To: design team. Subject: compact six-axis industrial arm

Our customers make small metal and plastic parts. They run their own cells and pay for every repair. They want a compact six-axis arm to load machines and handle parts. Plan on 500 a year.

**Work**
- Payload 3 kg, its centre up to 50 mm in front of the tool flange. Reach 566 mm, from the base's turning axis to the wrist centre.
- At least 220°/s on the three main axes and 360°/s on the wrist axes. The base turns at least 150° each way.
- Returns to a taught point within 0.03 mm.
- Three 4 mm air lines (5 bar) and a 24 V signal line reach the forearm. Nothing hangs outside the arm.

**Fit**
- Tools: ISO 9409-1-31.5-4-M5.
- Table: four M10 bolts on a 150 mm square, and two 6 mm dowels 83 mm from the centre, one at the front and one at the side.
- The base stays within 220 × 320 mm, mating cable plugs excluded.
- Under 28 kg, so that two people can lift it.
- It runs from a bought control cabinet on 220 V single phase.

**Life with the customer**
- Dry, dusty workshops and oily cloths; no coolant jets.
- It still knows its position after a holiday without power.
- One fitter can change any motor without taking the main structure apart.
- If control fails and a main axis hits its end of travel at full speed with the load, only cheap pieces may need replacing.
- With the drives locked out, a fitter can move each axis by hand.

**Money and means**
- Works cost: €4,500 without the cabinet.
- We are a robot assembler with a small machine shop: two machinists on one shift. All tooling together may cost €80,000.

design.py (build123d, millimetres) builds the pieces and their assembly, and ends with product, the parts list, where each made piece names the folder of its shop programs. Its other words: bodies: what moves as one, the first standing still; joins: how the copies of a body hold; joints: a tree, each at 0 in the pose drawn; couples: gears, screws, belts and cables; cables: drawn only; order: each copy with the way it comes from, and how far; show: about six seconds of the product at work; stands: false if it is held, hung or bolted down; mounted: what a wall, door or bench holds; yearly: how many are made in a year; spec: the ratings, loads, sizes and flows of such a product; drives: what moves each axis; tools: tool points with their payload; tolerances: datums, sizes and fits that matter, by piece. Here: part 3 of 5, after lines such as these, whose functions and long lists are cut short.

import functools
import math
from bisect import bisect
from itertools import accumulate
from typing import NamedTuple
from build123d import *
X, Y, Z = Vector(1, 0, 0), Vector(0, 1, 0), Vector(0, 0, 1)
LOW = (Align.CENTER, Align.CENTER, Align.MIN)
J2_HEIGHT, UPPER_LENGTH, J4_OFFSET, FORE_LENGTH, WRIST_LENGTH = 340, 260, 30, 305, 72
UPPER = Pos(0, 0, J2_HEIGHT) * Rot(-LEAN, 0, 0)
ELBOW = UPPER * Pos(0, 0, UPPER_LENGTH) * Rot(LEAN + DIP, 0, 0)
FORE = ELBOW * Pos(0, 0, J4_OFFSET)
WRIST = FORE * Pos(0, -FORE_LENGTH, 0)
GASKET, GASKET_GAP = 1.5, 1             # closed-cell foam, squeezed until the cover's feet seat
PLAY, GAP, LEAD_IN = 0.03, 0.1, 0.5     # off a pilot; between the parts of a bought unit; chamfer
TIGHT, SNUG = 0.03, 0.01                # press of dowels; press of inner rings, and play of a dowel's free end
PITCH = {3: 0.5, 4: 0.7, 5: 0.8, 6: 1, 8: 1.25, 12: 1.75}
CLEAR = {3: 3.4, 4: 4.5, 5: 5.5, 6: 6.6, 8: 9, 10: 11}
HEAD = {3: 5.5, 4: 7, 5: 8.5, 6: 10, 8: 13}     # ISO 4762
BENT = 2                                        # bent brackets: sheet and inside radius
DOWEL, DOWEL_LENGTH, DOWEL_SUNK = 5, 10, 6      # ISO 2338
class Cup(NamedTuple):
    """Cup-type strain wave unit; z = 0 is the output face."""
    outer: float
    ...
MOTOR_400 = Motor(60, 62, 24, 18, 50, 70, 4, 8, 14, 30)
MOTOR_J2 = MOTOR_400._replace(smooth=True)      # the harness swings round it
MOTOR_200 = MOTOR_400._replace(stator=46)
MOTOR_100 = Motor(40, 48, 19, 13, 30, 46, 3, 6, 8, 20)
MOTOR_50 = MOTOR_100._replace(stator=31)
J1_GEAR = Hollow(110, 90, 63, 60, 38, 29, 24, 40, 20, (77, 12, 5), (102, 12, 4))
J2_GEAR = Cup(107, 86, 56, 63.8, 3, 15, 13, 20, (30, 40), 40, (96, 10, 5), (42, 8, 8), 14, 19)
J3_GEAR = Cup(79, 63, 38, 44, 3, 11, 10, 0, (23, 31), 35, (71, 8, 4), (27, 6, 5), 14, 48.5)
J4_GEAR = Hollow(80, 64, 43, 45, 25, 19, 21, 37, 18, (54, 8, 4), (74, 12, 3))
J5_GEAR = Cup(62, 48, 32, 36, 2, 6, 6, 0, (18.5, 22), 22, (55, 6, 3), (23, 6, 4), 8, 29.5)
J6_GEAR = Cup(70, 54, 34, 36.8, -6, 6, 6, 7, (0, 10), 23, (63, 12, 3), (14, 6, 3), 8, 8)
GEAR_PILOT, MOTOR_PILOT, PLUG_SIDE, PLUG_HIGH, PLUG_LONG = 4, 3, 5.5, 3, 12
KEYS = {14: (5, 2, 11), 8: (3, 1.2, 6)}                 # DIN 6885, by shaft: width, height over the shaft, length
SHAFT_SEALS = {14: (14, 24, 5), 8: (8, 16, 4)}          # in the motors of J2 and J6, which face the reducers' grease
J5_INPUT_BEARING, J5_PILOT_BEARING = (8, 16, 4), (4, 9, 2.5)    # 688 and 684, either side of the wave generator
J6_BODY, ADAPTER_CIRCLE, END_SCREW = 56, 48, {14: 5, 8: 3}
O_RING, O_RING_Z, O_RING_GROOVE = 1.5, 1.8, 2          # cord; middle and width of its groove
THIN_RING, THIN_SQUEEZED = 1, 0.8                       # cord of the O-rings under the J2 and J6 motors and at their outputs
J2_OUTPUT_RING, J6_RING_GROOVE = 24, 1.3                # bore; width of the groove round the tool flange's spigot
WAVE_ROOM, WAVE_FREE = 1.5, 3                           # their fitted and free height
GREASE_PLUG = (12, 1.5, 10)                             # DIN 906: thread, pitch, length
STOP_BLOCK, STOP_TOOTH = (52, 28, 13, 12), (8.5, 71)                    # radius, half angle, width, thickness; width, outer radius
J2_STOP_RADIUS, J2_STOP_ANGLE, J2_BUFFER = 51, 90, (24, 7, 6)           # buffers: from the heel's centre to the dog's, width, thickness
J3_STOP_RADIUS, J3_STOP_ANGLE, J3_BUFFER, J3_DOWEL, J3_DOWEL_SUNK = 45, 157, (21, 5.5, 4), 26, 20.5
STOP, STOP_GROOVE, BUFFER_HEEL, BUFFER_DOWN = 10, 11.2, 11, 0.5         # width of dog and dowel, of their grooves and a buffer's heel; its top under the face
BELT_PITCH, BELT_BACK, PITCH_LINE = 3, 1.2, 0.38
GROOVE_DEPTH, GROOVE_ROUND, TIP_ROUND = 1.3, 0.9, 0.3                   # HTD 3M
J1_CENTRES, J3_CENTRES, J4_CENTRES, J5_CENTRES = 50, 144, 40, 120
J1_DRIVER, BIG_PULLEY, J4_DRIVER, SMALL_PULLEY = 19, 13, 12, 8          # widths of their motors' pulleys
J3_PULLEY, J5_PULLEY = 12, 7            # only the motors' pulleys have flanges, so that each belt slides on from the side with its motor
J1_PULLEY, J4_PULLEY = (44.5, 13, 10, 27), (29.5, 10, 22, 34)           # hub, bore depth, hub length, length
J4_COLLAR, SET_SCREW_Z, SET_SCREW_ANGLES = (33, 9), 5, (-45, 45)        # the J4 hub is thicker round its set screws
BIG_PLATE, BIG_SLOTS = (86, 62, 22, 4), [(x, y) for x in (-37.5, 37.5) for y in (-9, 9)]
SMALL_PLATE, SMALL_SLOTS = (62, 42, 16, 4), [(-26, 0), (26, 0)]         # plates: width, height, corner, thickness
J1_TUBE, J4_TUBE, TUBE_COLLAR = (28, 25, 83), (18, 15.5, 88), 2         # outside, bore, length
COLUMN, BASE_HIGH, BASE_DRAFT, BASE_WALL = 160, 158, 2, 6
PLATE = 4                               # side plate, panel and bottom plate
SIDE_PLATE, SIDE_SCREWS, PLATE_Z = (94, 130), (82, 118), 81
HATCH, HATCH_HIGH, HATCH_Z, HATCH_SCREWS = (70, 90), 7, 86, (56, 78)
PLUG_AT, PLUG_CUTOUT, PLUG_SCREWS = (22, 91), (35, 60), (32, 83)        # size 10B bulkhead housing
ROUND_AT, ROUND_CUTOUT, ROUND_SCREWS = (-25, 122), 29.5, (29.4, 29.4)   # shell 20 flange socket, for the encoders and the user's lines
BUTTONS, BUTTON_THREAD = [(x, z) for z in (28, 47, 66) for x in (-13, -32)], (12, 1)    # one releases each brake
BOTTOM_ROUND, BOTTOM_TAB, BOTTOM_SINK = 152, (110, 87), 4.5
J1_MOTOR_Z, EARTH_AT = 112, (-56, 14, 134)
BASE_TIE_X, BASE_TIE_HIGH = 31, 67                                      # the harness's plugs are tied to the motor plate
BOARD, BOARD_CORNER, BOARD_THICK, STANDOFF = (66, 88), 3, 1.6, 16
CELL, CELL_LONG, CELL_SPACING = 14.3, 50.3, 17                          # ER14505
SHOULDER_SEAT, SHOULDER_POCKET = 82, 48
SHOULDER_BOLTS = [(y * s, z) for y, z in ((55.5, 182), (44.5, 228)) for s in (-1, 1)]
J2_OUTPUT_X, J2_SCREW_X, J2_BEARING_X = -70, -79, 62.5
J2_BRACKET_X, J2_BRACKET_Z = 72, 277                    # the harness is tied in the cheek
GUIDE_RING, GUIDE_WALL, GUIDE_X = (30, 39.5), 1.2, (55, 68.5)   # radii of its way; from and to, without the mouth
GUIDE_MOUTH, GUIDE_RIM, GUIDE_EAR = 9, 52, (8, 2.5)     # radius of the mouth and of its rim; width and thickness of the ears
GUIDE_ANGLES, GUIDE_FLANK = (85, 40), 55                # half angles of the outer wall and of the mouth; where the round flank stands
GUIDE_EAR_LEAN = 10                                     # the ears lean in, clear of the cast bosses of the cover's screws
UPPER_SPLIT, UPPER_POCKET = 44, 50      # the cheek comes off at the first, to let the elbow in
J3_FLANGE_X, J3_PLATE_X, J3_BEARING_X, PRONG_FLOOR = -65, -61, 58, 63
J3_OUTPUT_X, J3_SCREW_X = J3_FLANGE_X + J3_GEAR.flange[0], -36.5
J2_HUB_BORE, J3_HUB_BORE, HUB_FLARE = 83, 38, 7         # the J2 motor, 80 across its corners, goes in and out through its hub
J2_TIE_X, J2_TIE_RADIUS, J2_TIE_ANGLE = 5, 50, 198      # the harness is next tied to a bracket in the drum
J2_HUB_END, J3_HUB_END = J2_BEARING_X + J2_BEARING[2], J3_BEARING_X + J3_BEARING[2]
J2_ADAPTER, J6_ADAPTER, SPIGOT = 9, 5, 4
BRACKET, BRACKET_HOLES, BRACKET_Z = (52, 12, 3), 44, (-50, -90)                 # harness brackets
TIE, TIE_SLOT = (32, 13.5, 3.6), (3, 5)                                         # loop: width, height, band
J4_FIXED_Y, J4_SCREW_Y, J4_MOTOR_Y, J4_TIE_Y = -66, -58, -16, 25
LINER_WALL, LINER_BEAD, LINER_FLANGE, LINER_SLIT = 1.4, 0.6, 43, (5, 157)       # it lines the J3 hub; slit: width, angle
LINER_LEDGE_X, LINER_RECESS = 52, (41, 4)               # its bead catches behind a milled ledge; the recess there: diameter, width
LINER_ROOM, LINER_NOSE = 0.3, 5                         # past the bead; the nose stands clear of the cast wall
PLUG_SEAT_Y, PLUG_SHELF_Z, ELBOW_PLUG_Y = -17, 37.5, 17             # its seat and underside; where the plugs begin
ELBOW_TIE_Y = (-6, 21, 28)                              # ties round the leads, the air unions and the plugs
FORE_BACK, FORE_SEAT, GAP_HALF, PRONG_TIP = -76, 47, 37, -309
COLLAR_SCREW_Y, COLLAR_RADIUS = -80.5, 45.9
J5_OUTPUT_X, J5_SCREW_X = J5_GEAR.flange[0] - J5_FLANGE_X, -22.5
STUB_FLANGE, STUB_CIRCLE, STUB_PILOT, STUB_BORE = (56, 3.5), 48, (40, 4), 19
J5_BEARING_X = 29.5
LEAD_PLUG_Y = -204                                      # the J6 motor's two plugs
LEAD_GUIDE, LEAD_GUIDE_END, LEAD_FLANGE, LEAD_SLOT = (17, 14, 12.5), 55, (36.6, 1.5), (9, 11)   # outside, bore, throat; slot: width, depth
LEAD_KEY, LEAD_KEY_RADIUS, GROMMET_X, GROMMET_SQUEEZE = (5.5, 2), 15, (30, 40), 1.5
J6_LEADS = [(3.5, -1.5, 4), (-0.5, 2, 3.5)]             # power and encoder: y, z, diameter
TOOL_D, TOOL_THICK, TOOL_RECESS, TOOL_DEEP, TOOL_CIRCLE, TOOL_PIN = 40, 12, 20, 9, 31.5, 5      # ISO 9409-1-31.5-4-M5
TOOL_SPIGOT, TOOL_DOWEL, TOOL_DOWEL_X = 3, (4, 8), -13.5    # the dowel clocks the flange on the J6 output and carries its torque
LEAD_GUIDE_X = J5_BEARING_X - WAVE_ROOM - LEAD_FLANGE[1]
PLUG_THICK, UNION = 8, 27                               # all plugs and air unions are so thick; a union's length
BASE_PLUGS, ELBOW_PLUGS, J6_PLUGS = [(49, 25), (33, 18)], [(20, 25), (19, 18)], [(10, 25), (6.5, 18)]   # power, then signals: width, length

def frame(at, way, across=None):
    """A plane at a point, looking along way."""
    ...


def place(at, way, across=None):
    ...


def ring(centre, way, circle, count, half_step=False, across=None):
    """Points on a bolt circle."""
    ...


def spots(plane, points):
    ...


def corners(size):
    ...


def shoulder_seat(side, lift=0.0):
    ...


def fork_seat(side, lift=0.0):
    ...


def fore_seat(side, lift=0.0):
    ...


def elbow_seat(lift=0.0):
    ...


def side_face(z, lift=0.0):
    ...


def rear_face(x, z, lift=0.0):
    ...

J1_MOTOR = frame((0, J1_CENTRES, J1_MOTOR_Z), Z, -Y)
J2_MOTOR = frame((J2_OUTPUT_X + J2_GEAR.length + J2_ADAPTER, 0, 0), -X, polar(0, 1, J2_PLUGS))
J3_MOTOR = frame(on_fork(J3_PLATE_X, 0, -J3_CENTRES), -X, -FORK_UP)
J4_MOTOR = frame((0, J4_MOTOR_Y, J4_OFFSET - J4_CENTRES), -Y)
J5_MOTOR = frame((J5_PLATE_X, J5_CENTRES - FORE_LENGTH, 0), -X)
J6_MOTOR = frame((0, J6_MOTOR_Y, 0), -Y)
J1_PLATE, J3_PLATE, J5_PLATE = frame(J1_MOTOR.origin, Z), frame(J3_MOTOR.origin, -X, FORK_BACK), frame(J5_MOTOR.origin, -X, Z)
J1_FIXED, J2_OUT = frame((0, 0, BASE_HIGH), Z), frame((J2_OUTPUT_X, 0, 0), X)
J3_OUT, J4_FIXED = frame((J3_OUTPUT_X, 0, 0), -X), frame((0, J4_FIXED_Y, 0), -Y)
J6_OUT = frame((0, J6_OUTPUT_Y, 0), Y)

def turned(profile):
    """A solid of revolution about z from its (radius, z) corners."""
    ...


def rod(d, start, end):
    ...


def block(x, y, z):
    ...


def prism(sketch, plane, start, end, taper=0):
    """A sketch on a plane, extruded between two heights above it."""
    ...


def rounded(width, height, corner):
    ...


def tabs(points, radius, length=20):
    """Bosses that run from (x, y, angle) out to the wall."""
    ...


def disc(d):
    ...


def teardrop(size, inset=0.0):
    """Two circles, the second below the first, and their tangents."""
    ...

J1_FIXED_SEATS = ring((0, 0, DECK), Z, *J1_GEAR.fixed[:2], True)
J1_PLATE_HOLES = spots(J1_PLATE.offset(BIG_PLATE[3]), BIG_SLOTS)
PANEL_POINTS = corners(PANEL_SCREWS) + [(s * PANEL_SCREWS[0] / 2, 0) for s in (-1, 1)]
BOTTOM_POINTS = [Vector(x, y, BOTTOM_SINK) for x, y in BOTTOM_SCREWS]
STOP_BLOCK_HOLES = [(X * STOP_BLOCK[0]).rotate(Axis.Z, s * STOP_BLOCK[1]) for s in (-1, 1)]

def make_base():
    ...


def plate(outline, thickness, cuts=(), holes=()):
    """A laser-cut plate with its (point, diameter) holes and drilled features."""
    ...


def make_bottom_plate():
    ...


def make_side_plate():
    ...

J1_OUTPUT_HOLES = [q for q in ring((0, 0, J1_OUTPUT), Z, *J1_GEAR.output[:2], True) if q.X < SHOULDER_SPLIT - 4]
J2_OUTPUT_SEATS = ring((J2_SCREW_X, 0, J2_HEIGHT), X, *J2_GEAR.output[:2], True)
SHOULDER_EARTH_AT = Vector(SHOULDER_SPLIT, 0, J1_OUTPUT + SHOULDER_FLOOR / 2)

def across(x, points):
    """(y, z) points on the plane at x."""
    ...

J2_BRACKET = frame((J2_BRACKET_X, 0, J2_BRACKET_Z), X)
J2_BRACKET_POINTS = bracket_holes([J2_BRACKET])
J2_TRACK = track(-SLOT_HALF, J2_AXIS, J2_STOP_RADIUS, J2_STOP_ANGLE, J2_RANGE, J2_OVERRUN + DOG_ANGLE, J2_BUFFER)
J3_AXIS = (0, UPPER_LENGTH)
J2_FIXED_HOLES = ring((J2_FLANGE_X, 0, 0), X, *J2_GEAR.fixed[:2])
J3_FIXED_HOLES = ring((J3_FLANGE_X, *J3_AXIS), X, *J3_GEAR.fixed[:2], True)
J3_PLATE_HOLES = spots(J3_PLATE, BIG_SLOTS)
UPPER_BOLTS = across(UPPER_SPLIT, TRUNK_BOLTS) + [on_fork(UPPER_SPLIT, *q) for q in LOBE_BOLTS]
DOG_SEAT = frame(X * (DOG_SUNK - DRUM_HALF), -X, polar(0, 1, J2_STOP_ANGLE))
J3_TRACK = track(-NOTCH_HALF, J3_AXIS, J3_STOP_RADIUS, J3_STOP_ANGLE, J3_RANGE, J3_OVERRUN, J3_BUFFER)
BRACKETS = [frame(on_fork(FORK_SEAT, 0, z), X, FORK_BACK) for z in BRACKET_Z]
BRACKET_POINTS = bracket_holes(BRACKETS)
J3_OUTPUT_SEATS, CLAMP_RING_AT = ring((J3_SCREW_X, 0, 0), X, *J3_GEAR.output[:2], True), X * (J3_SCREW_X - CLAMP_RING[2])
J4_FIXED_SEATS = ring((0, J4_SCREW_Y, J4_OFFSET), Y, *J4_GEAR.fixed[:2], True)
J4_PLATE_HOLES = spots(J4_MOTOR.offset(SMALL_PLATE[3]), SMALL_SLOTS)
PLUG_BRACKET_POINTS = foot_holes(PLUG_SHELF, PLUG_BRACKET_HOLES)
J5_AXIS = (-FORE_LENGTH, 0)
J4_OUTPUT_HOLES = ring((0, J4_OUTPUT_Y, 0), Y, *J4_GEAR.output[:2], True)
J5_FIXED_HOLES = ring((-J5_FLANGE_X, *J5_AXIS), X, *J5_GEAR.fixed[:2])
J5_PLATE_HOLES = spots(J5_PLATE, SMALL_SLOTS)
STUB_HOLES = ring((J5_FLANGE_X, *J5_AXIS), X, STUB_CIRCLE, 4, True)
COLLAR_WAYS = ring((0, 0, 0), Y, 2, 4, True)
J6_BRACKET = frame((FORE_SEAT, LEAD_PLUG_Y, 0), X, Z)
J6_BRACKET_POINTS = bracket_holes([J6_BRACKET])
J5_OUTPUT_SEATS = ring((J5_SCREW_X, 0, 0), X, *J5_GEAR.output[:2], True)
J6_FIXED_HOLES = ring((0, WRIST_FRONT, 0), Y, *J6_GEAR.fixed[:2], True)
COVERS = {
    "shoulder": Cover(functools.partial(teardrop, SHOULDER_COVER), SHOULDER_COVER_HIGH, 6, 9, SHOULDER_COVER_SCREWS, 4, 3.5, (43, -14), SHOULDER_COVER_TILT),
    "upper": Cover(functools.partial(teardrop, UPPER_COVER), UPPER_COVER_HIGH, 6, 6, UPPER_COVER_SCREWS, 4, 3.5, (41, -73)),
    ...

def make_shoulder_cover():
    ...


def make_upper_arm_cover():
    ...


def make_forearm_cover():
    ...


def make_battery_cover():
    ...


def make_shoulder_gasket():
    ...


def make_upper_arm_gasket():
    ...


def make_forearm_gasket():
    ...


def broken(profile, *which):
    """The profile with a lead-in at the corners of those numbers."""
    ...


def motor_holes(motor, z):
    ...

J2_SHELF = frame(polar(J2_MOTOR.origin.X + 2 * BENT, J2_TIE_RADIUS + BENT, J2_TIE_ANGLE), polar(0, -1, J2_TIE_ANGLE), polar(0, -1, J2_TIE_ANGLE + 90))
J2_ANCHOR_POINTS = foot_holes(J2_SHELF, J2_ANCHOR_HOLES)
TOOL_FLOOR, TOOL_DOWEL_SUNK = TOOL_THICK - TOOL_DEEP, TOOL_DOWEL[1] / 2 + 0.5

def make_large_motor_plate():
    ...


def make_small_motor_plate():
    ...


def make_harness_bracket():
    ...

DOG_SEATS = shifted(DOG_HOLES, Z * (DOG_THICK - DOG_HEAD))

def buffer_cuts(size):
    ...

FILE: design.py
def buffer(size):
    """A round heel that bears on the groove's end, and a strut that is crushed, hollowed to fit the dog."""
    length, wide, thick = size
    with BuildSketch() as outline:
        Circle(BUFFER_HEEL / 2)
        Rectangle(length, wide, align=(Align.MIN, Align.CENTER))
        with Locations((length, 0)):
            Circle(STOP / 2, mode=Mode.SUBTRACT)
        fillet([v for v in outline.vertices() if abs(abs(v.Y) - wide / 2) < 0.01], 0.5)
    return plate(outline.sketch, thick, buffer_cuts(size))


def make_large_stop_buffer():
    return buffer(J2_BUFFER)


def make_small_stop_buffer():
    return buffer(J3_BUFFER)


# ================================================================ printed cable guides
def meridian(angle):
    """A plane through z, with x pointing out at that angle and y along z."""
    return Plane((0, 0, 0), x_dir=X.rotate(Axis.Z, angle), z_dir=-Y.rotate(Axis.Z, angle))


def make_j2_cable_guide():
    """A sleeve round the brake and a wall before the hub's bore, joined by a round flank on the side to which the leads are drawn.
    They are laid in from the other side. z is the J2 axis, and -y points down."""
    (inner, outer), (start, end), top = GUIDE_RING, GUIDE_X, GUIDE_X[1] + GUIDE_MOUTH
    holes, seat = [(q.Y, q.Z - J2_HEIGHT) for q in J2_BRACKET_POINTS], J2_BRACKET_X + BRACKET[2]
    ears = [(x, y, 90 + math.copysign(GUIDE_EAR_LEAN, x)) for x, y in holes]
    with BuildPart() as p:
        for radius, half_angle in ((inner - GUIDE_WALL / 2, 180), (outer + GUIDE_WALL / 2, GUIDE_ANGLES[0])):
            with BuildSketch(meridian(270 - half_angle)) as wall:
                with Locations((radius, (start + end) / 2)):
                    Rectangle(GUIDE_WALL, end - start)
                fillet(wall.vertices().group_by(Axis.Y)[0], 0.5)
            revolve(axis=Axis.Z, revolution_arc=2 * half_angle)
        with BuildSketch(meridian(270 - GUIDE_ANGLES[1])):
            with Locations((outer + GUIDE_MOUTH, end)):
                Circle(GUIDE_MOUTH)
                Circle(GUIDE_MOUTH - GUIDE_WALL, mode=Mode.SUBTRACT)
                Rectangle(GUIDE_MOUTH + 1, GUIDE_MOUTH + 1, align=(Align.MAX, Align.MIN), mode=Mode.INTERSECT)
            with Locations((outer + GUIDE_MOUTH, top)):
                Rectangle(GUIDE_RIM - outer - GUIDE_MOUTH, GUIDE_WALL, align=(Align.MIN, Align.MAX))
        revolve(axis=Axis.Z, revolution_arc=2 * GUIDE_ANGLES[1])
        way = X.rotate(Axis.Z, 270 - GUIDE_FLANK)
        flank = rod(2 * (end - start - 1), way * 20 + Z * end, way * 50 + Z * end)
        add(flank & turned([(inner - 0.5, start), (outer + 0.5, start), (outer + 0.5, end), (inner - 0.5, end)]))
        add(prism(tabs(ears, GUIDE_EAR[0] / 2, 17), Plane.XY, top - GUIDE_WALL, top - GUIDE_WALL + GUIDE_EAR[1]))
        with Locations([(*q, seat) for q in holes]):
            Cylinder(GUIDE_EAR[0] / 2, top - GUIDE_WALL - seat, align=LOW)
            Hole(CLEAR[3] / 2)
    return p.part

def make_j3_hub_liner():
    """Slit, so that it closes to snap into the hub; both mouths are rounded."""
    r, start = J3_HUB_BORE / 2 - GAP, LINER_LEDGE_X - LINER_ROOM
    hole, rim, end = r - LINER_WALL, LINER_FLANGE / 2, J3_HUB_END + 2
    with BuildPart() as p:
        with BuildSketch(Plane.XZ) as s:
            Polygon((hole, start - LINER_NOSE), (r, start - LINER_NOSE), (r + GAP + LINER_BEAD, start - 0.5), (r + GAP + LINER_BEAD, start), (r, start),
                    (r, J3_HUB_END), (rim, J3_HUB_END), (rim, end), (hole, end), align=None)
            fillet(s.vertices().group_by(Axis.X)[0].sort_by(Axis.Y)[0], 1.2)
            fillet(s.vertices().group_by(Axis.X)[0].sort_by(Axis.Y)[-1], 3)
        revolve(axis=Axis.Z)
        add(block((0, rim + 1), (-LINER_SLIT[0] / 2, LINER_SLIT[0] / 2), (0, end + 1)), mode=Mode.SUBTRACT)
    return p.part


def make_wrist_lead_guide():
    """Its flange lies under the J5 wave washer, and a key holds it in the wrist's notch. z is the J5 axis."""
    (r, hole, throat), seat, end = (d / 2 for d in LEAD_GUIDE), LEAD_GUIDE_X + LEAD_FLANGE[1], LEAD_GUIDE_END
    middle = (J6_LEADS[0][0] + J6_LEADS[1][0]) / 2
    with BuildPart() as p:
        add(turned(broken([(throat, LEAD_GUIDE_X), (LEAD_FLANGE[0] / 2, LEAD_GUIDE_X), (LEAD_FLANGE[0] / 2, seat), (r, seat), (r, end), (hole, end),
                           (hole, GROMMET_X[0]), (throat, GROMMET_X[0])], 0, 5)))
        add(rod(LEAD_KEY[0], (LEAD_KEY_RADIUS, 0, LEAD_GUIDE_X), (LEAD_KEY_RADIUS, 0, LEAD_GUIDE_X - LEAD_KEY[1])))
        with BuildSketch(Plane.XZ):
            with Locations((middle, end)):
                RectangleRounded(LEAD_SLOT[0], 2 * LEAD_SLOT[1], 2)
        extrude(amount=r + 1, mode=Mode.SUBTRACT)
    return p.part


# ================================================================ bought pieces but for the J6 reducer, connectors and screws
def less(solid, *tools):
    with BuildPart() as p:
        add(solid)
        if tools:
            add(list(tools), mode=Mode.SUBTRACT)
    return p.part


def bolt_holes(pattern, start, end, half_step=True, clear=False):
    return [rod(CLEAR[pattern[2]] if clear else pattern[2], q + Z * start, q + Z * end) for q in ring((0, 0, 0), Z, *pattern[:2], half_step)]


def threads(pattern, start, end):
    return [thread(pattern[2], q + Z * start, q + Z * end) for q in ring((0, 0, 0), Z, *pattern[:2], len(pattern) < 4)]


def thread(d, start, end, male=False, pitch=None):
    return {"male": male, "d": d, "pitch": pitch or PITCH[d], "from": list(start), "to": list(end)}


def shaft_flat(d, depth, start, end):
    return block((d / 2 - depth, d), (-d, d), (start, end))


def shaft_key(d, end):
    """The key at a shaft's end, a quarter turn from the set screw; it is drawn in one with its shaft."""
    wide, proud, long = KEYS[d]
    return block((-wide / 2, wide / 2), (0, d / 2 + proud), (end - 1 - long, end - 1))


def keyway(d, start, end):
    wide, proud, _ = KEYS[d]
    return block((-(wide + SNUG) / 2, (wide + SNUG) / 2), (0, d / 2 + proud + 0.2), (start, end))


def plug_point(m, side):
    """Where the power and brake lead (-1) or the encoder lead (1) meets a motor."""
    return Vector(m.frame / 2 + PLUG_HIGH, side * PLUG_SIDE, -m.stator - PLUG_LONG / 2)


def plug_block(m, side, length):
    return block((m.frame / 2 - 1.9, m.frame / 2 + PLUG_HIGH), sorted((side * 1, side * 10)), (-m.stator - length, -m.stator))


def motor_stator(m, sealed=False):
    air, neck = m.frame * 0.26 + 0.3, m.shaft / 2 + GAP / 2
    with BuildPart() as p:
        with BuildSketch():
            RectangleRounded(m.frame, m.frame, m.frame / 10)
        extrude(amount=-m.flange if m.smooth else -m.stator)
        if m.smooth:
            add(rod(m.frame - GAP, Z * -m.flange, Z * -m.stator))
        Cylinder(m.pilot / 2 - PLAY / 2, MOTOR_PILOT, align=LOW)
        notches = [(q.X, q.Y, math.degrees(math.atan2(q.Y, q.X))) for q in motor_holes(m, 0)]
        add(prism(tabs(notches, HEAD[m.screw] / 2 + 0.8), Plane.XY, -m.stator, -m.flange), mode=Mode.SUBTRACT)
        add(bolt_holes((m.circle, 4, m.screw), -m.flange, 0, clear=True), mode=Mode.SUBTRACT)
        add(turned([(0, MOTOR_PILOT), (neck, MOTOR_PILOT), (neck, -9), (air, -9), (air, 7 - m.stator), (neck, 7 - m.stator), (neck, -m.stator), (0, -m.stator)]), mode=Mode.SUBTRACT)
        if sealed:
            _, seat, wide = SHAFT_SEALS[m.shaft]
            add(rod(seat, Z * MOTOR_PILOT, Z * (MOTOR_PILOT - wide)), mode=Mode.SUBTRACT)
        add(plug_block(m, -1, PLUG_LONG))
    return p.part


def motor_brake(m):
    r, neck, top, end = m.frame / 2 - 2, m.shaft / 2 + GAP, -m.stator, -m.stator - m.brake
    channel = [block((r - 3.5, r + 1), (4 - GAP, 9 + GAP), (end, top))] if m.smooth else []     # for the encoder's wires
    return less(turned([(neck, top), (r, top), (r, end), (neck, end), (neck, top - 7), (r - 4, top - 7), (r - 4, top - 3), (neck, top - 3)]), *channel)


def motor_encoder(m):
    r, top = m.frame / 4 + 7, -m.stator - m.brake
    end = top - m.encoder
    with BuildPart() as p:
        add(turned([(r - 2, top), (r, top), (r, end + 2), (r - 2, end), (0, end), (0, end + 5), (r - 2, end + 5)]))
        add(plug_block(m, 1, PLUG_LONG if m.smooth else m.brake + 5))
        low, high = m.frame / 2 - 5.4, m.frame / 2 - (3.6 if m.smooth else 0)
        add(block((r - 3, high), (4, 9), (top - 5, top - GAP)) - rod(2 * r - 4, Z * top, Z * end))
        if m.smooth:
            add([block((low, high), (4, 9), (top - 1, -m.stator)), block((low, m.frame / 2), (4, 9), (-m.stator - PLUG_LONG, -m.stator))])
    return p.part


def motor_rotor(m):
    """Shaft with its key, magnets, brake disc and code disc."""
    r, core, pad, code, back = m.shaft / 2, m.frame * 0.26, m.frame / 2 - 6.5, m.frame / 4 + 3, -m.stator - m.brake
    solid = turned([(0, m.reach), (r - 0.4, m.reach), (r, m.reach - 0.4), (r, -9 - GAP), (core, -9 - GAP), (core, 7 + GAP - m.stator), (r, 7 + GAP - m.stator),
                    (r, -m.stator - 3.3), (pad, -m.stator - 3.3), (pad, -m.stator - 6.7), (r, -m.stator - 6.7), (r, back - 3), (code, back - 3), (code, back - 4), (0, back - 4)])
    return less(solid + shaft_key(m.shaft, m.reach), rod(END_SCREW[m.shaft], Z * m.reach, Z * (m.reach - m.shaft / 2 - 5)))


def hollow_spline(g):
    """Circular spline, inner race and input cover."""
    neck, room, top = g.shaft / 2 + GAP, g.flex / 2 + GAP, g.length - 5 - GAP
    solid = turned([(neck, -GEAR_PILOT), (g.pilot / 2 - PLAY / 2, -GEAR_PILOT), (g.pilot / 2 - PLAY / 2, 0), (g.body / 2, 0), (g.body / 2, top), (room, top), (room, 4), (neck, 4)])
    return less(solid, *bolt_holes(g.fixed, 0, 11))


def hollow_flexspline(g):
    """Flexspline, outer race and output cover."""
    neck, r, race, top = g.shaft / 2 + GAP, g.flex / 2, g.body / 2 + GAP, g.length + GEAR_PILOT
    solid = turned([(race, g.step), (g.outer / 2, g.step), (g.outer / 2, g.length), (g.pilot / 2 - PLAY / 2, g.length), (g.pilot / 2 - PLAY / 2, top), (neck, top),
                    (neck, g.length - 4), (r - 1, g.length - 4), (r - 1, 5), (r, 5), (r, g.length - 5), (race, g.length - 5)])
    return less(solid, *bolt_holes(g.output, g.step, g.length, clear=True))


def hollow_wave(g):
    r, cam, top = g.shaft / 2, g.flex / 2 - 1 - GAP, g.length + GEAR_PILOT - 0.5
    solid = turned([(g.bore / 2, -g.reach), (r - PLAY / 2, -g.reach), (r - PLAY / 2, -GEAR_PILOT), (r, -GEAR_PILOT), (r, 4 + GAP), (cam, 4 + GAP), (cam, 15), (r, 15), (r, top), (g.bore / 2, top)])
    return less(solid, *[shaft_flat(g.shaft, 0.5, -g.reach, -GEAR_PILOT - 1).rotate(Axis.Z, a) for a in SET_SCREW_ANGLES])


def cup_end(g):
    """Where the flexspline's teeth end."""
    return g.length - (SPIGOT + 1 if g.reach < g.length else 5 if g.length < 30 else 6)


J5_INPUT_Z, J5_PILOT_Z = cup_end(J5_GEAR) + 0.5, J5_GEAR.disc - J5_PILOT_BEARING[2]


def cup_housing(g):
    """Circular spline and the outer race of the crossed-roller bearing."""
    nose, room, (f0, f1), race = (g.nose - PLAY) / 2, g.flex / 2 + GAP, g.flange, g.hub / 2 + GAP
    front = [(race, g.proud), (nose, g.proud)] if g.proud > 0 else [(race, 0.5), (TOOL_D / 2 + 0.3, 0.5), (TOOL_D / 2 + 0.3, g.proud), (nose - 1, g.proud), (nose, g.proud + 1)]
    rear = (J6_BODY - PLAY) / 2 if g.proud < 0 else g.hub / 2 + 1
    back = [(rear, f1), (rear, g.length)] if g.length > f1 else []
    inside = [(room, g.length)] if g.reach < g.length else [(g.shaft / 2 + GAP, g.length), (g.shaft / 2 + GAP, cup_end(g) + 0.5), (room, cup_end(g) + 0.5)]
    solid = turned([*front, (nose, f0), (g.outer / 2, f0), (g.outer / 2, f1), *back, *inside, (room, g.disc - 2 - GAP), (race, g.disc - 2 - GAP)])
    adapter = bolt_holes((ADAPTER_CIRCLE, 4, 3), g.length - 7, g.length, False) if g.proud < 0 else []
    seat = [rod(J5_INPUT_BEARING[1], Z * cup_end(g), Z * (J5_INPUT_Z + J5_INPUT_BEARING[2]))] if g == J5_GEAR else []
    return less(solid, *bolt_holes(g.fixed, f0, f1, g in (J3_GEAR, J6_GEAR), True), *adapter, *seat)


def cup_flexspline(g):
    """Output flange, inner race and cup."""
    r, boss = g.flex / 2, (g.hub - PLAY) / 2
    solid = turned([(g.centre / 2, 0), (boss, 0), (boss, g.disc - 2), (r, g.disc - 2), (r, cup_end(g)), (r - 0.8, cup_end(g)), (r - 0.8, g.disc), (g.centre / 2, g.disc)])
    tools = bolt_holes(g.output, 0, g.tapped)
    if g == J5_GEAR:
        tools.append(rod(J5_PILOT_BEARING[1], Z * J5_PILOT_Z, Z * g.disc))
    if g == J6_GEAR:
        tools += [rod(g.centre + 2 * THIN_SQUEEZED, Z * 0, Z * J6_RING_GROOVE),
                  rod(TOOL_DOWEL[0] + SNUG, (TOOL_DOWEL_X, 0, 0), (TOOL_DOWEL_X, 0, TOOL_DOWEL[1] / 2))]
    return less(solid, *tools)


def cup_wave(g):
    """Wave generator: on a keyed input shaft of its own, or with a keyed bore for the motor's."""
    cam, r, end = g.flex / 2 - 0.8 - GAP, g.shaft / 2, cup_end(g)
    low = max(end - 11, g.disc + 2)
    if g.reach > g.length:
        solid = turned([(0, g.disc + 0.5), (r, g.disc + 0.5), (r, low), (cam, low), (cam, end), (r, end), (r, g.reach), (0, g.reach)])
        pilot = [rod(J5_PILOT_BEARING[0], Z * (J5_PILOT_Z + 0.5), Z * low)] if g == J5_GEAR else []
        return less(solid + [shaft_key(g.shaft, g.reach), *pilot])
    floor = g.disc + 0.5
    solid = turned([(0, floor), (r + 4, floor), (r + 4, low), (cam, low), (cam, end), (0, end)])
    return less(solid, rod(g.shaft + PLAY, Z * g.reach, Z * end), keyway(g.shaft, g.reach, end).rotate(Axis.Z, 180), rod(CLEAR[END_SCREW[g.shaft]], Z * 0, Z * end))


def small_bearing(size):
    return less(rod(size[1], Z * 0, Z * size[2]), rod(size[0] + GAP, Z * 0, Z * size[2]))


def tip_radius(teeth):
    return teeth * BELT_PITCH / 2 / math.pi - PITCH_LINE


@functools.cache
def toothed(teeth):
    """HTD 3M: round grooves between rounded tips."""
    tip = tip_radius(teeth)
    with BuildSketch() as s:
        Circle(tip)
        with PolarLocations(tip - GROOVE_DEPTH + GROOVE_ROUND, teeth):
            Circle(GROOVE_ROUND, mode=Mode.SUBTRACT)
        fillet([v for v in s.vertices() if math.hypot(v.X, v.Y) > tip - 0.01], TIP_ROUND)
    return s.sketch


def pulley(teeth, width, motor, rim=0.0):
    """A catalogue pulley with keyway and set screw, and with rim its flanges; z = 0 is flush with the shaft's end."""
    tip = tip_radius(teeth)
    with BuildPart() as p:
        extrude(Plane.XY.offset(-rim) * toothed(teeth), 2 * rim - width)
        if rim:
            add([rod(2 * tip + 4, Z * 0, Z * -rim), rod(2 * tip + 4, Z * (rim - width), Z * -width)])
        add([rod(motor.shaft + PLAY, Z * 0, Z * -width), keyway(motor.shaft, -width, 0),
             rod(motor.screw, Z * (-width / 2), Vector(tip + 1, 0, -width / 2))], mode=Mode.SUBTRACT)
    return p.part


SET_SCREW_WAYS = [X.rotate(Axis.Z, a) for a in SET_SCREW_ANGLES]


def hollow_pulley(size, teeth, gear, collar=None):
    """A catalogue pulley with a hub, which its supplier bores to the reducer's shaft and taps."""
    boss, deep, start, length = size
    with BuildPart() as p:
        Cylinder(boss / 2, start, align=LOW)
        if collar:
            Cylinder(collar[0] / 2, collar[1], align=LOW)
        extrude(Plane.XY.offset(start) * toothed(teeth), length - start)
        add([rod(gear.shaft, Z * 0, Z * deep), rod(gear.bore + 1, Z * 0, Z * length),
             *[rod(3, Z * SET_SCREW_Z, w * boss + Z * SET_SCREW_Z) for w in SET_SCREW_WAYS]], mode=Mode.SUBTRACT)
    return p.part


def belt(first, second, centres, width):
    """Its back; the teeth lie in the pulleys' gaps."""
    size = (tip_radius(first), tip_radius(second), centres)
    with BuildPart() as p:
        with BuildSketch():
            add(teardrop(size, -BELT_BACK))
            add(teardrop(size), mode=Mode.SUBTRACT)
        extrude(amount=width / 2, both=True)
    return p.part


def bearing_ring(size, outer):
    race, wide, rim = (size[0] + 0.32 * (size[1] - size[0])) / 2 + 0.2 * outer, size[2], size[outer] / 2
    track = [(race, wide * 0.7), (race - 0.8, wide * 0.55), (race - 0.8, wide * 0.45), (race, wide * 0.3)]
    return less(turned([(race, 0), (rim, 0), (rim, wide), (race, wide), *track]))


def wave_washer(size):
    """Drawn a little into the ring that it presses."""
    waves, rise = size[3], WAVE_ROOM + 0.2 - size[2]
    turns = [k * math.tau / 8 / waves for k in range(8 * waves)]
    rims = [Edge.make_spline([(d / 2 * math.cos(t), d / 2 * math.sin(t), rise * (1 - math.cos(waves * t)) / 2) for t in turns], periodic=True) for d in size[:2]]
    return less(Solid.extrude(Face.make_surface_from_curves(*rims), Z * size[2]))


def lip_seal(size):
    shaft, seat, wide = size[0] / 2, size[1] / 2 + 0.15, size[2]
    return less(turned([(seat, 0), (shaft + 0.5, 0), (shaft - 0.2, -wide + 1.2), (shaft + 0.8, -wide + 0.6), (shaft + 1.5, -1), (seat - 1, -1), (seat - 1, -wide), (seat, -wide)]))


def o_ring(gear):
    return less(Solid.make_torus((o_ring_bore(gear) + O_RING) / 2, O_RING / 2))


def thin_ring(bore):
    return less(Solid.make_torus((bore + THIN_RING) / 2, THIN_RING / 2))


def o_ring_bore(gear):
    """On a motor adapter's spigot, or on a cable tube's collar."""
    return round(gear.flex + 2 * GAP - 2 * O_RING) + 0.5 if isinstance(gear, Cup) else gear.pilot - 4


def grease_plug():
    d, _, length = GREASE_PLUG
    return less(rod(d, Z * 0, Z * -length), hex_socket(d / 2, 0, length / 2))


def hex_socket(d, top, deep):
    with BuildSketch() as s:
        RegularPolygon(d / 2, 6, major_radius=False)
    return prism(s.sketch, Plane.XY, top - deep, top)


@functools.cache
def screw(kind, d, length):
    r, tip, head = d / 2, [(0, -length), (d * 0.39, -length), (d / 2, min(0.12 * d, 0.6) - length)], HEAD[d] / 2
    if kind == "ISO4026":
        return less(turned([*tip, (r, 0), (0, 0)]), hex_socket(d / 2, 0, min(d, length) / 2))
    if kind == "ISO7380":
        return less(turned([*tip, (r, 0), (0.95 * d, 0), (0.95 * d, 0.1 * d), (0.72 * d, 0.38 * d), (0.42 * d, 0.55 * d), (0, 0.55 * d)]), hex_socket(d / 2 + 0.5, 0.55 * d, 0.33 * d))
    if kind == "ISO10642":
        return less(turned([*tip, (r, -0.62 * d), (1.12 * d, 0), (0, 0)]), hex_socket(d / 2 + 0.5, 0, 0.44 * d))
    return less(turned([*tip, (r, 0), (head, 0), (head, 0.9 * d), (head - 0.09 * d, d), (0, d)]), hex_socket({3: 2.5, 4: 3, 5: 4, 6: 5, 8: 6}[d], d, 0.55 * d))


def pin(d, length):
    r = d / 2
    return less(turned([(0, 0), (r - 0.5, 0), (r, 0.5), (r, length - 0.5), (r - 0.5, length), (0, length)]))


def standoff():
    return less(rod(4.2, Z * 0, Z * STANDOFF), rod(3, Z * 0, Z * STANDOFF))


def cell():
    r = CELL / 2
    return less(turned([(0, 0), (r - 0.4, 0), (r, 0.5), (r, CELL_LONG - 1.7), (r - 0.4, CELL_LONG - 1.2), (2.55, CELL_LONG - 1.2), (2.55, CELL_LONG), (0, CELL_LONG)]))


CELL_PLACES = [place((s * CELL_SPACING / 2, -s * CELL_LONG / 2, 2 + CELL / 2), Y * s) for s in (-1, 1)]


def cell_holder():
    """Two springy cradles between the end contacts."""
    wide, long = CELL_SPACING + 1, CELL_LONG / 2
    with BuildPart() as p:
        add([rod(CELL + 2, Z * 15, Z * (CELL_LONG - 15)).moved(at) for at in CELL_PLACES])
        add(block((-wide, wide), (-long, long), (4.5 + CELL / 2, 30)), mode=Mode.SUBTRACT)
        add(block((-wide, wide), (-long - 2, long + 2), (0, 1.8)))
        add([block((-wide, wide), sorted((s * long, s * (long + 2))), (0, 14)) for s in (-1, 1)])
        add([rod(CELL, Z * 0, Z * CELL_LONG).moved(at) for at in CELL_PLACES], mode=Mode.SUBTRACT)
    return p.part


HOOD, HOOD_HIGH, HOOD_FLANGE, HOOD_TAIL, LEVER_PIVOT = (43, 72), 38, (43, 93, 4), 17, (21, 34)


def connector_housing():
    with BuildPart() as p:
        add(prism(rounded(*HOOD_FLANGE[:2], 4), Plane.XY, 0, HOOD_FLANGE[2]))
        add(prism(rounded(*HOOD, 5), Plane.XY, 0, HOOD_HIGH))
        add(prism(rounded(PLUG_CUTOUT[0] - 1, PLUG_CUTOUT[1] - 2, 2), Plane.XY, 0, HOOD_HIGH), mode=Mode.SUBTRACT)
        with Locations(corners(PLUG_SCREWS)):
            Hole(CLEAR[4] / 2)
    return p.part


def connector_insert():
    with BuildPart() as p:
        add(prism(rounded(PLUG_CUTOUT[0] - 1, PLUG_CUTOUT[1] - 2, 2), Plane.XY, -HOOD_TAIL, HOOD_HIGH - 4))
        with Locations((0, 0, HOOD_HIGH - 4)):
            with GridLocations(5, 7.5, 6, 7):       # a column for each motor: three phases, earth, an empty row, and two rows for the brakes
                Cylinder(1.2, 10, mode=Mode.SUBTRACT)
    return p.part


def connector_lever():
    """It swings on its rivets to latch the cable's hood, but is drawn fixed."""
    y, z = LEVER_PIVOT
    with BuildPart() as p:
        with BuildSketch() as side:
            Polygon((y - 6, z - 6), (y + 12, z - 9), (y + 29, z - 7), (y + 29, z + 2), (y + 9, z + 11), (y - 6, z + 6), align=None)
            fillet(side.vertices(), 2.5)
        for start in (HOOD[0] / 2, -HOOD[0] / 2 - 4):
            add(prism(side.sketch, Plane.YZ, start, start + 4))
        add(block((-HOOD[0] / 2, HOOD[0] / 2), (y + 25, y + 28), (z - 5, z + 1)))
    return p.part


def connector_rivet():
    return less(turned([(0, 0), (3.2, 0), (2.6, 1.2), (0, 1.6)]))


ROUND_FLANGE, ROUND_FRONT, ROUND_TAIL = (36.5, 2.4), (31.7, 14), (28.5, 12)     # width or diameter, and length


def round_socket():
    """Its contacts and bayonet pins are left out."""
    with BuildPart() as p:
        add(prism(rounded(ROUND_FLANGE[0], ROUND_FLANGE[0], 3), Plane.XY, 0, ROUND_FLANGE[1]))
        add([rod(ROUND_FRONT[0], Z * 0, Z * ROUND_FRONT[1]), rod(ROUND_TAIL[0], Z * 0, Z * -ROUND_TAIL[1])])
        add(rod(ROUND_FRONT[0] - 4, Z * ROUND_FRONT[1], Z * 4), mode=Mode.SUBTRACT)
        with Locations(corners(ROUND_SCREWS)):
            Hole(CLEAR[3] / 2)
    return p.part


BUTTON_LONG, BUTTON_TAIL = 10, 17


def push_button():
    """Its face lies flush in the bezel, so that nothing presses it by leaning on it."""
    r = BUTTON_THREAD[0] / 2
    return less(turned([(0, -BUTTON_TAIL), (r - 1.5, -BUTTON_TAIL), (r - 1.5, -BUTTON_LONG), (r, -BUTTON_LONG), (r, 0), (r + 1, 0), (r + 1, 1.5),
                        (r, 2), (r - 1.2, 2), (r - 1.2, 1), (r - 1.6, 1), (r - 1.6, 2), (0, 2)]))


def lead_plug(size):
    """Plug and socket, latched, along y; z = 0 lies on the bracket."""
    (wide, long), high = size, PLUG_THICK
    return less(prism(Pos(0, -high / 2) * rounded(wide, high, 2), Plane.XZ, -long / 2, long / 2), block((-wide, wide), (long / 4, long), (-high, 1 - high)))


def air_union():
    """Push-in at both ends, along z."""
    r, hole = PLUG_THICK / 2, 2
    half = [(0.9, UNION / 2 - 10), (hole, UNION / 2 - 10), (hole, UNION / 2), (r - 0.3, UNION / 2), (r - 0.3, UNION / 2 - 1), (r - 1, UNION / 2 - 1),
            (r - 1, UNION / 2 - 2), (r, UNION / 2 - 2)]
    return less(turned([*half, *[(u, -v) for u, v in half[::-1]]]))


def grommet():
    """Drawn as sold, larger than the guide's bore; it is slit to its holes, which isn't drawn."""
    low, high = GROMMET_X
    return less(rod(LEAD_GUIDE[1] + GROMMET_SQUEEZE, Z * low, Z * high), *[rod(d, (y, z, low), (y, z, high)) for y, z, d in J6_LEADS])


def motor_tie(m, bundle):
    """Drawn tight round a stator and the leads before its plugs; bundle: their height and half width."""
    half, (high, wide) = m.frame / 2, bundle
    with BuildSketch() as inner:
        Polygon((half + high, wide), (half, half), (-half, half), (-half, -half), (half, -half), (half + high, -wide), align=None)
        fillet([v for v in inner.vertices() if abs(v.Y) > half - 0.1], m.frame / 10)
    with BuildPart() as p:
        with BuildSketch():
            add(offset(inner.sketch, 1))
            add(inner.sketch, mode=Mode.SUBTRACT)
        extrude(amount=TIE[2] / 2, both=True)
        with Locations((half + high + 2, 0)):
            Box(4, 6, 5)
    return p.part


def cable_tie(width, height, head=1):
    """Drawn tight over a plate whose top is z = 0, with its head on top (1) or below (-1)."""
    with BuildPart() as p:
        with BuildSketch(Plane.XZ):
            with Locations((0, 0.5 - height / 2)):
                RectangleRounded(width + 1, height + 1, 1.2)
                RectangleRounded(width - 1, height - 1, 0.2, mode=Mode.SUBTRACT)
        extrude(amount=TIE[2] / 2, both=True)
        with Locations((0, 0, 2 if head > 0 else -1 - height)):
            Box(6, 6, 4)
    return p.part


def base_tie():
    """Drawn tight round the motor plate's edge and the plugs that hang under it; z = 0 is the plate's top."""
    inside, edge, thick, foot = BASE_TIE_X + 0.5, BIG_PLATE[0] / 2, BIG_PLATE[3], 1 - BASE_TIE_HIGH
    with BuildSketch() as inner:
        Polygon((inside, foot), (inside + PLUG_THICK, foot), (inside + PLUG_THICK, -thick - 7), (edge, -thick), (edge, 0), (inside, 0), align=None)
    with BuildPart() as p:
        with BuildSketch(Plane.XZ):
            add(offset(inner.sketch, 1))
            add(inner.sketch, mode=Mode.SUBTRACT)
        extrude(amount=TIE[2] / 2, both=True)
        with Locations((inside + PLUG_THICK / 2, 0, foot - 2)):
            Box(6, 6, 4)
    return p.part


def tube_tie(tube, bundle):
    """Drawn tight round a tube's neck and the harness in it."""
    with BuildPart() as p:
        with BuildSketch():
            Circle(tube[0] / 2 + 1)
            split(bisect_by=Plane.YZ.offset(bundle + 1), keep=Keep.BOTTOM)
            add(disc(tube[0]).split(Plane.YZ.offset(bundle), Keep.BOTTOM), mode=Mode.SUBTRACT)
        extrude(amount=TIE[2] / 2, both=True)
        with Locations((bundle + 2, 0)):
            Box(4, 6, 5)
    return p.part


FITTING_THREAD, FITTING_TAIL = 8, 14


def air_fitting():
    """The inner tube is pushed over the barb."""
    barb = [(0.9, -FITTING_TAIL), (1.2, -FITTING_TAIL), (1.7, 3 - FITTING_TAIL), (1.35, 3 - FITTING_TAIL), (1.35, -FITTING_THREAD)]
    return less(turned([*barb, (2.5, -FITTING_THREAD), (2.5, 0), (4.5, 0), (4.5, 2), (3.5, 2), (3.5, 3), (4.2, 3), (4.2, 4), (2, 4), (2, 0), (0.9, 0)]))


LUG_THICK, LUG_LONG = 0.8, 12


def earth_lug():
    """A ring terminal with its barrel bent up."""
    with BuildPart() as p:
        add(prism(tabs([(0, 0, 0)], 4, 6), Plane.XY, 0, LUG_THICK))
        add(rod(4, (7.5, 0, 0.4), (7.5, 0, LUG_LONG)))
        Hole(2.15)
    return p.part


def signal_socket():
    return less(turned([(0, -9), (4, -9), (4, 0), (7, 0), (7, 2), (5.5, 2), (5.5, 11), (5, 12), (4, 12), (4, 8), (0, 8)]))


# ================================================================ screws
class Screws(NamedTuple):
    body: str
    kind: str
    d: int
    length: float
    places: list


LINKS = {"base": Location(), "shoulder": Location(), "upper arm": UPPER, "elbow": ELBOW, "forearm": FORE, "wrist": WRIST, "flange": WRIST}
ROTOR_LINKS = {"J1 wave": "base", "J1 rotor": "base", "J2 rotor": "upper arm", "J3 wave": "upper arm", "J3 rotor": "upper arm",
               "J4 wave": "forearm", "J4 rotor": "elbow", "J5 wave": "forearm", "J5 rotor": "forearm", "J6 rotor": "wrist"}


def screws(link, d, length, points, way, lift=0.0, kind="ISO4762"):
    """Screws whose heads bear lift above the points."""
    return Screws(link, kind, d, length, [LINKS[ROTOR_LINKS.get(link, link)] * place(Vector(q) + way * lift, way) for q in points])


def motor_screws(link, m, plane, length):
    return screws(link, m.screw, length, [plane.from_local_coords(q) for q in motor_holes(m, 0)], -plane.z_dir, m.flange)


def set_screw(link, d, length, plane, flat, z):
    return screws(link, d, length, [plane.from_local_coords((flat, 0, z))], plane.x_dir, length, "ISO4026")


def hub_screws(link, gear, plane, z):
    """Two set screws, each on a flat of the hollow shaft."""
    planes = [frame(plane.origin, plane.z_dir, plane.from_local_coords(w) - plane.origin) for w in SET_SCREW_WAYS]
    pair = [set_screw(link, 3, 4, at, gear.shaft / 2 - 0.5, z - SET_SCREW_Z) for at in planes]
    return pair[0]._replace(places=[s.places[0] for s in pair])


def pulley_screw(link, m, plane, reach, width):
    """It only keeps the pulley in its place; the key drives."""
    return set_screw(link, m.screw, 2 * m.screw - 2, plane, m.shaft / 2, reach - width / 2)


def cover_screws(link, name, length, seats):
    c = COVERS[name]
    return Screws(link, "ISO4762", c.thread, length, [q for s in seats for q in screws(link, 0, 0, spots(s, c.screws), s.z_dir, c.seat).places])


SIDES = (1, -1)
SHOULDER_SEATS, FORK_SEATS, FORE_SEATS = ([seat(s, GASKET_GAP) for s in SIDES] for seat in (shoulder_seat, fork_seat, fore_seat))
BOARD_PLANE = side_face(HATCH_Z, PLATE - STANDOFF - BOARD_THICK)
PLUG_PLANE, ROUND_PLANE = rear_face(*PLUG_AT, PLATE), rear_face(*ROUND_AT, PLATE)
J1_PULLEY_Z, J4_PULLEY_Z = J1_PULLEY[1] - J1_GEAR.reach, J4_PULLEY[1] - J4_GEAR.reach
# Black screws are class 12.9, bright ones 8.8. All go in with thread locker, but for those of the covers, which have a nylon patch,
# and the earth screws, which toothed terminals lock. The locker also seals the grease plug and the through holes of the J5 and J6 outputs.
SCREWS = {
    "J1 base screw": screws("base", 5, 20, J1_FIXED_SEATS, -Z),
    "J1 flange screw": screws("shoulder", 4, 25, J1_OUTPUT_HOLES, -Z, J1_GEAR.length - J1_GEAR.step),
    "J1 motor screw": motor_screws("base", MOTOR_400, J1_MOTOR, 12),
    "J1 plate screw": screws("base", 4, 12, J1_PLATE_HOLES, -Z, BIG_PLATE[3]),
    "J1 motor set screw": pulley_screw("J1 rotor", MOTOR_400, J1_MOTOR, MOTOR_400.reach, J1_DRIVER),
    "Stop block screw": screws("base", 6, 25, STOP_BLOCK_HOLES, Z, BASE_HIGH + STOP_BLOCK[3]),
    "J1 input set screw": hub_screws("J1 wave", J1_GEAR, J1_FIXED, J1_PULLEY_Z),
    "Earth screw": screws("base", 4, 8, [EARTH_AT], -Z, LUG_THICK),
    "Bottom plate screw": screws("base", 4, 10, BOTTOM_POINTS, -Z, PLATE - 0.07, "ISO10642"),
    "Side plate screw": screws("base", 4, 10, spots(side_face(PLATE_Z), corners(SIDE_SCREWS)), X, PLATE - 0.07, "ISO10642"),
    "Panel screw": screws("base", 4, 10, spots(rear_face(0, PLATE_Z), PANEL_POINTS), Y, PLATE),
    "Connector screw": screws("base", 4, 8, spots(PLUG_PLANE, corners(PLUG_SCREWS)), Y, HOOD_FLANGE[2]),
    "Socket screw": screws("base", 3, 8, spots(ROUND_PLANE, corners(ROUND_SCREWS)), Y, ROUND_FLANGE[1]),
    "Board screw": screws("base", 3, 8, spots(BOARD_PLANE, corners(HATCH_SCREWS)), -X),
    "Battery cover screw": cover_screws("base", "battery", 8, [side_face(HATCH_Z, PLATE)]),
    "Shoulder cheek screw": screws("shoulder", 5, 16, across(SHOULDER_POCKET, SHOULDER_BOLTS), X),
    "Shoulder earth screw": screws("shoulder", 4, 8, [SHOULDER_EARTH_AT], X, LUG_THICK),
    "Shoulder bracket screw": screws("shoulder", 3, 12, J2_BRACKET_POINTS, X, GUIDE_X[1] + GUIDE_MOUTH - GUIDE_WALL + GUIDE_EAR[1] - J2_BRACKET_X),
    "J2 buffer screw": screws("shoulder", 3, 12, [at.origin for at in J2_TRACK.buffers], X, J2_BUFFER[2] - 0.09, "ISO10642"),
    "J2 output screw": screws("shoulder", 8, 20, J2_OUTPUT_SEATS, -X),
    "Shoulder cover screw": cover_screws("shoulder", "shoulder", 12, SHOULDER_SEATS),
    "J2 flange screw": screws("upper arm", 5, 30, J2_FIXED_HOLES, X, J2_GEAR.length - J2_GEAR.flange[0] + J2_ADAPTER),
    "J2 motor screw": motor_screws("upper arm", MOTOR_J2, J2_MOTOR, 14),
    "J2 bracket screw": screws("upper arm", 3, 8, J2_ANCHOR_POINTS, X, BENT),
    "Stop dog screw": screws("upper arm", 4, 20, [DOG_SEAT.from_local_coords(q) for q in DOG_SEATS], -X),
    "J3 buffer screw": screws("upper arm", 3, 10, [at.origin for at in J3_TRACK.buffers], X, J3_BUFFER[2] - 0.09, "ISO10642"),
    "J2 shaft screw, thread lock": screws("J2 rotor", 5, 12, [J2_OUT.origin], -X, -J2_GEAR.disc - 0.5),
    "Upper arm cheek screw": screws("upper arm", 5, 16, UPPER_BOLTS, X, UPPER_POCKET - UPPER_SPLIT),
    "Bracket screw": screws("upper arm", 3, 8, BRACKET_POINTS, X, BRACKET[2]),
    "J3 flange screw": screws("upper arm", 4, 14, J3_FIXED_HOLES, -X, J3_GEAR.flange[1] - J3_GEAR.flange[0]),
    "J3 motor screw": motor_screws("upper arm", MOTOR_200, J3_MOTOR, 12),
    "J3 plate screw": screws("upper arm", 4, 10, J3_PLATE_HOLES, -X, BIG_PLATE[3]),
    "J3 motor set screw": pulley_screw("J3 rotor", MOTOR_200, J3_MOTOR, MOTOR_200.reach, BIG_PULLEY),
    "J3 input set screw": pulley_screw("J3 wave", MOTOR_200, frame((J3_OUTPUT_X, *J3_AXIS), -X), J3_GEAR.reach, J3_PULLEY),
    "Upper arm cover screw": cover_screws("upper arm", "upper", 12, FORK_SEATS),
    "J3 output screw": screws("elbow", 5, 14, J3_OUTPUT_SEATS, X),
    "J4 elbow screw": screws("elbow", 4, 16, J4_FIXED_SEATS, Y),

    "J4 motor screw": motor_screws("elbow", MOTOR_100, J4_MOTOR, 10),
    "J4 plate screw": screws("elbow", 3, 10, J4_PLATE_HOLES, Y, SMALL_PLATE[3]),
    "J4 motor set screw": pulley_screw("J4 rotor", MOTOR_100, J4_MOTOR, MOTOR_100.reach, J4_DRIVER),
    "Plug bracket screw": screws("elbow", 3, 8, PLUG_BRACKET_POINTS, Y, BENT),
    "J4 input set screw": hub_screws("J4 wave", J4_GEAR, J4_FIXED, J4_PULLEY_Z),
    "Elbow cover screw": cover_screws("elbow", "elbow", 12, [elbow_seat(GASKET_GAP)]),
    "J4 flange screw": screws("forearm", 3, 25, J4_OUTPUT_HOLES, Y, J4_GEAR.length - J4_GEAR.step),
    "Seal ring screw": Screws("forearm", "ISO10642", 3, 8, [FORE * place(w * (COLLAR_RADIUS - 0.09) + Y * COLLAR_SCREW_Y, w, Y) for w in COLLAR_WAYS]),
    "J5 flange screw": screws("forearm", 3, 10, J5_FIXED_HOLES, -X, J5_GEAR.flange[1] - J5_GEAR.flange[0]),
    "J5 motor screw": motor_screws("forearm", MOTOR_50, J5_MOTOR, 10),
    "J5 plate screw": screws("forearm", 3, 10, J5_PLATE_HOLES, -X, SMALL_PLATE[3]),
    "J5 motor set screw": pulley_screw("J5 rotor", MOTOR_50, J5_MOTOR, MOTOR_50.reach, SMALL_PULLEY),
    "J5 input set screw": pulley_screw("J5 wave", MOTOR_50, frame((J5_OUTPUT_X, *J5_AXIS), -X), J5_GEAR.reach, J5_PULLEY),
    "Stub screw": screws("forearm", 3, 10, STUB_HOLES, X, STUB_FLANGE[1]),
    "Forearm bracket screw": screws("forearm", 3, 8, J6_BRACKET_POINTS, X, BRACKET[2]),
    "Forearm cover screw": cover_screws("forearm", "fore", 8, FORE_SEATS),
    "J5 output screw": screws("wrist", 4, 8, J5_OUTPUT_SEATS, X, kind="ISO7380"),
    "J6 flange screw": screws("wrist", 3, 16, J6_FIXED_HOLES, -Y, J6_GEAR.flange[1]),
    "J6 adapter screw": screws("wrist", 3, 10, ring(J6_MOTOR.origin, Y, ADAPTER_CIRCLE, 4), Y),
    "J6 motor screw": motor_screws("wrist", MOTOR_50, J6_MOTOR, 10),
    "J6 shaft screw, thread lock": screws("J6 rotor", 3, 8, [J6_OUT.origin], -Y, -J6_GEAR.disc - 0.5),
    "Tool flange screw": screws("flange", 3, 8, ring(J6_OUT.origin, Y, *J6_GEAR.output[:2], True), -Y, TOOL_FLOOR),
}


def fitted(name):
    s = SCREWS[name]
    return [at * screw(s.kind, s.d, s.length) for at in s.places]


# ================================================================ where the drives sit
J1_IN, J4_IN = Location(J1_FIXED), FORE * Location(J4_FIXED)
J2_IN = UPPER * place(J2_OUT.origin, X, J2_MOTOR.x_dir)
J3_IN = UPPER * place((J3_OUTPUT_X, *J3_AXIS), -X)
J5_IN, J6_IN = FORE * place((J5_OUTPUT_X, *J5_AXIS), -X), WRIST * Location(J6_OUT)
M1, M2, M3 = Location(J1_MOTOR), UPPER * Location(J2_MOTOR), UPPER * Location(J3_MOTOR)
M4, M5, M6 = ELBOW * Location(J4_MOTOR), FORE * Location(J5_MOTOR), WRIST * Location(J6_MOTOR)
FLIP = Rot(180, 0, 0)
J2_BACK, J6_BACK = UPPER * Location(J2_OUT) * Pos(0, 0, J2_GEAR.length) * FLIP, J6_IN * Pos(0, 0, J6_GEAR.length) * FLIP
BIG_END, SMALL_END = Pos(0, 0, MOTOR_400.reach), Pos(0, 0, MOTOR_50.reach)
J1_RUN, J3_RUN = (BIG_END * Pos(0, 0, -width / 2) for width in (J1_DRIVER, BIG_PULLEY))
J4_RUN, J5_RUN = (SMALL_END * Pos(0, 0, -width / 2) for width in (J4_DRIVER, SMALL_PULLEY))
J2_SUPPORT, J3_SUPPORT, J5_SUPPORT = UPPER * place(X * J2_BEARING_X, X), ELBOW * place(X * J3_BEARING_X, X), WRIST * place(X * J5_BEARING_X, X)
HOLDER = Location(BOARD_PLANE) * Pos(0, 0, BOARD_THICK)
EARTH_LUGS, PLUG_ENDS = [place(EARTH_AT, -Z, -Y), place(SHOULDER_EARTH_AT, X)], [Location(PLUG_PLANE) * Rot(0, 0, a) for a in (0, 180)]
J1_COLLAR_AT = J1_IN * Pos(0, 0, J1_GEAR.length + GEAR_PILOT + TUBE_COLLAR) * FLIP
J4_COLLAR_AT = J4_IN * Pos(0, 0, J4_GEAR.length + GEAR_PILOT + TUBE_COLLAR) * Rot(0, 0, 90) * FLIP
BASE_TIES = [Location(J1_PLATE) * Rot(0, 0, a) * Pos(0, 0, BIG_PLATE[3]) for a in (0, 180)]
BRACKET_PLACES = [Location(J2_BRACKET), *[UPPER * Location(at) for at in BRACKETS], FORE * Location(J6_BRACKET)]
TIE_PLACES = [BRACKET_PLACES[0] * FLIP, *[at * Pos(0, 0, BRACKET[2]) for at in BRACKET_PLACES[1:]]]     # in the shoulder the leads lie on the bracket
J2_TIE_AT = UPPER * Location(J2_SHELF) * Pos(0, J2_TIE_X - J2_SHELF.origin.X) * Rot(0, 0, 90) * FLIP
J4_TIE_Z, J4_LEADS = J4_MOTOR_Y - J4_TIE_Y, (4.2, 7.5)
ELBOW_TIES_AT = [ELBOW * Pos(0, y, PLUG_SHELF_Z + BENT) for y in ELBOW_TIE_Y]
ON_J5_AXIS = WRIST * place((0, 0, 0), X)


def side_by_side(plugs):
    """The middles of a power plug and a signal plug."""
    return plugs[1][0] / 2, -plugs[0][0] / 2


# The middles of the plugs and unions. In the base the power plug lies on one side of the J1 motor, over that motor's lead, and all else on the other.
MOTOR_LANE, TIE_FOOT = BASE_TIE_X + 0.5 + PLUG_THICK / 2, J1_MOTOR_Z + BIG_PLATE[3] - BASE_TIE_HIGH + 1
BASE_UNIONS = [Vector(-MOTOR_LANE, J1_CENTRES, TIE_FOOT + (k + 0.5) * PLUG_THICK) for k in range(3)]
BASE_PLUGS_AT = [Vector(MOTOR_LANE, J1_CENTRES, TIE_FOOT + 4.5 + BASE_PLUGS[0][0] / 2), Vector(-MOTOR_LANE, J1_CENTRES, TIE_FOOT + 3 * PLUG_THICK + BASE_PLUGS[1][0] / 2)]
ELBOW_UNIONS = [Vector((1 - k) * PLUG_THICK, ELBOW_PLUG_Y + UNION / 2, PLUG_SHELF_Z - PLUG_THICK / 2) for k in range(3)]
ELBOW_PLUGS_AT = [Vector(x, ELBOW_PLUG_Y + long / 2, PLUG_SHELF_Z - 1.5 * PLUG_THICK - 1) for x, (_, long) in zip(side_by_side(ELBOW_PLUGS), ELBOW_PLUGS)]
J6_PLUGS_AT = [Vector(FORE_SEAT - PLUG_THICK / 2, LEAD_PLUG_Y, z) for z in side_by_side(J6_PLUGS)]


def lying(middle, way):
    """A plug along y, with its flat side toward way."""
    return place(middle + way * (PLUG_THICK / 2), way, Y.cross(way))


MOTOR_RING = Pos(0, 0, THIN_SQUEEZED / 2)
THIN_RINGS = {"J2 motor": MOTOR_400.pilot + 1, "J2 output": J2_OUTPUT_RING, "J6 motor": MOTOR_50.pilot + 1, "J6 output": J6_GEAR.centre}

if __name__ == "__main__":
    shoulder_cover, upper_arm_cover, forearm_cover = make_shoulder_cover(), make_upper_arm_cover(), make_forearm_cover()
    shoulder_gasket, upper_arm_gasket, forearm_gasket = make_shoulder_gasket(), make_upper_arm_gasket(), make_forearm_gasket()
    large_plate, small_plate, bracket = make_large_motor_plate(), make_small_motor_plate(), make_harness_bracket()
    dowel, fitting = pin(DOWEL, DOWEL_LENGTH), air_fitting()
    large_buffer, small_buffer, union = make_large_stop_buffer(), make_small_stop_buffer(), air_union()
    assembly = Compound(children=[
        Location() * make_base(),  # Base-1
        place(Z * BOTTOM_SINK, -Z, -X) * make_bottom_plate(),  # Bottom plate-1
        Location(side_face(PLATE_Z)) * make_side_plate(),  # Side plate-1
        Location(side_face(HATCH_Z, PLATE)) * make_battery_cover(),  # Battery cover-1
        *[place(q, -X) * standoff() for q in spots(side_face(HATCH_Z, PLATE), corners(HATCH_SCREWS))],  # Standoff
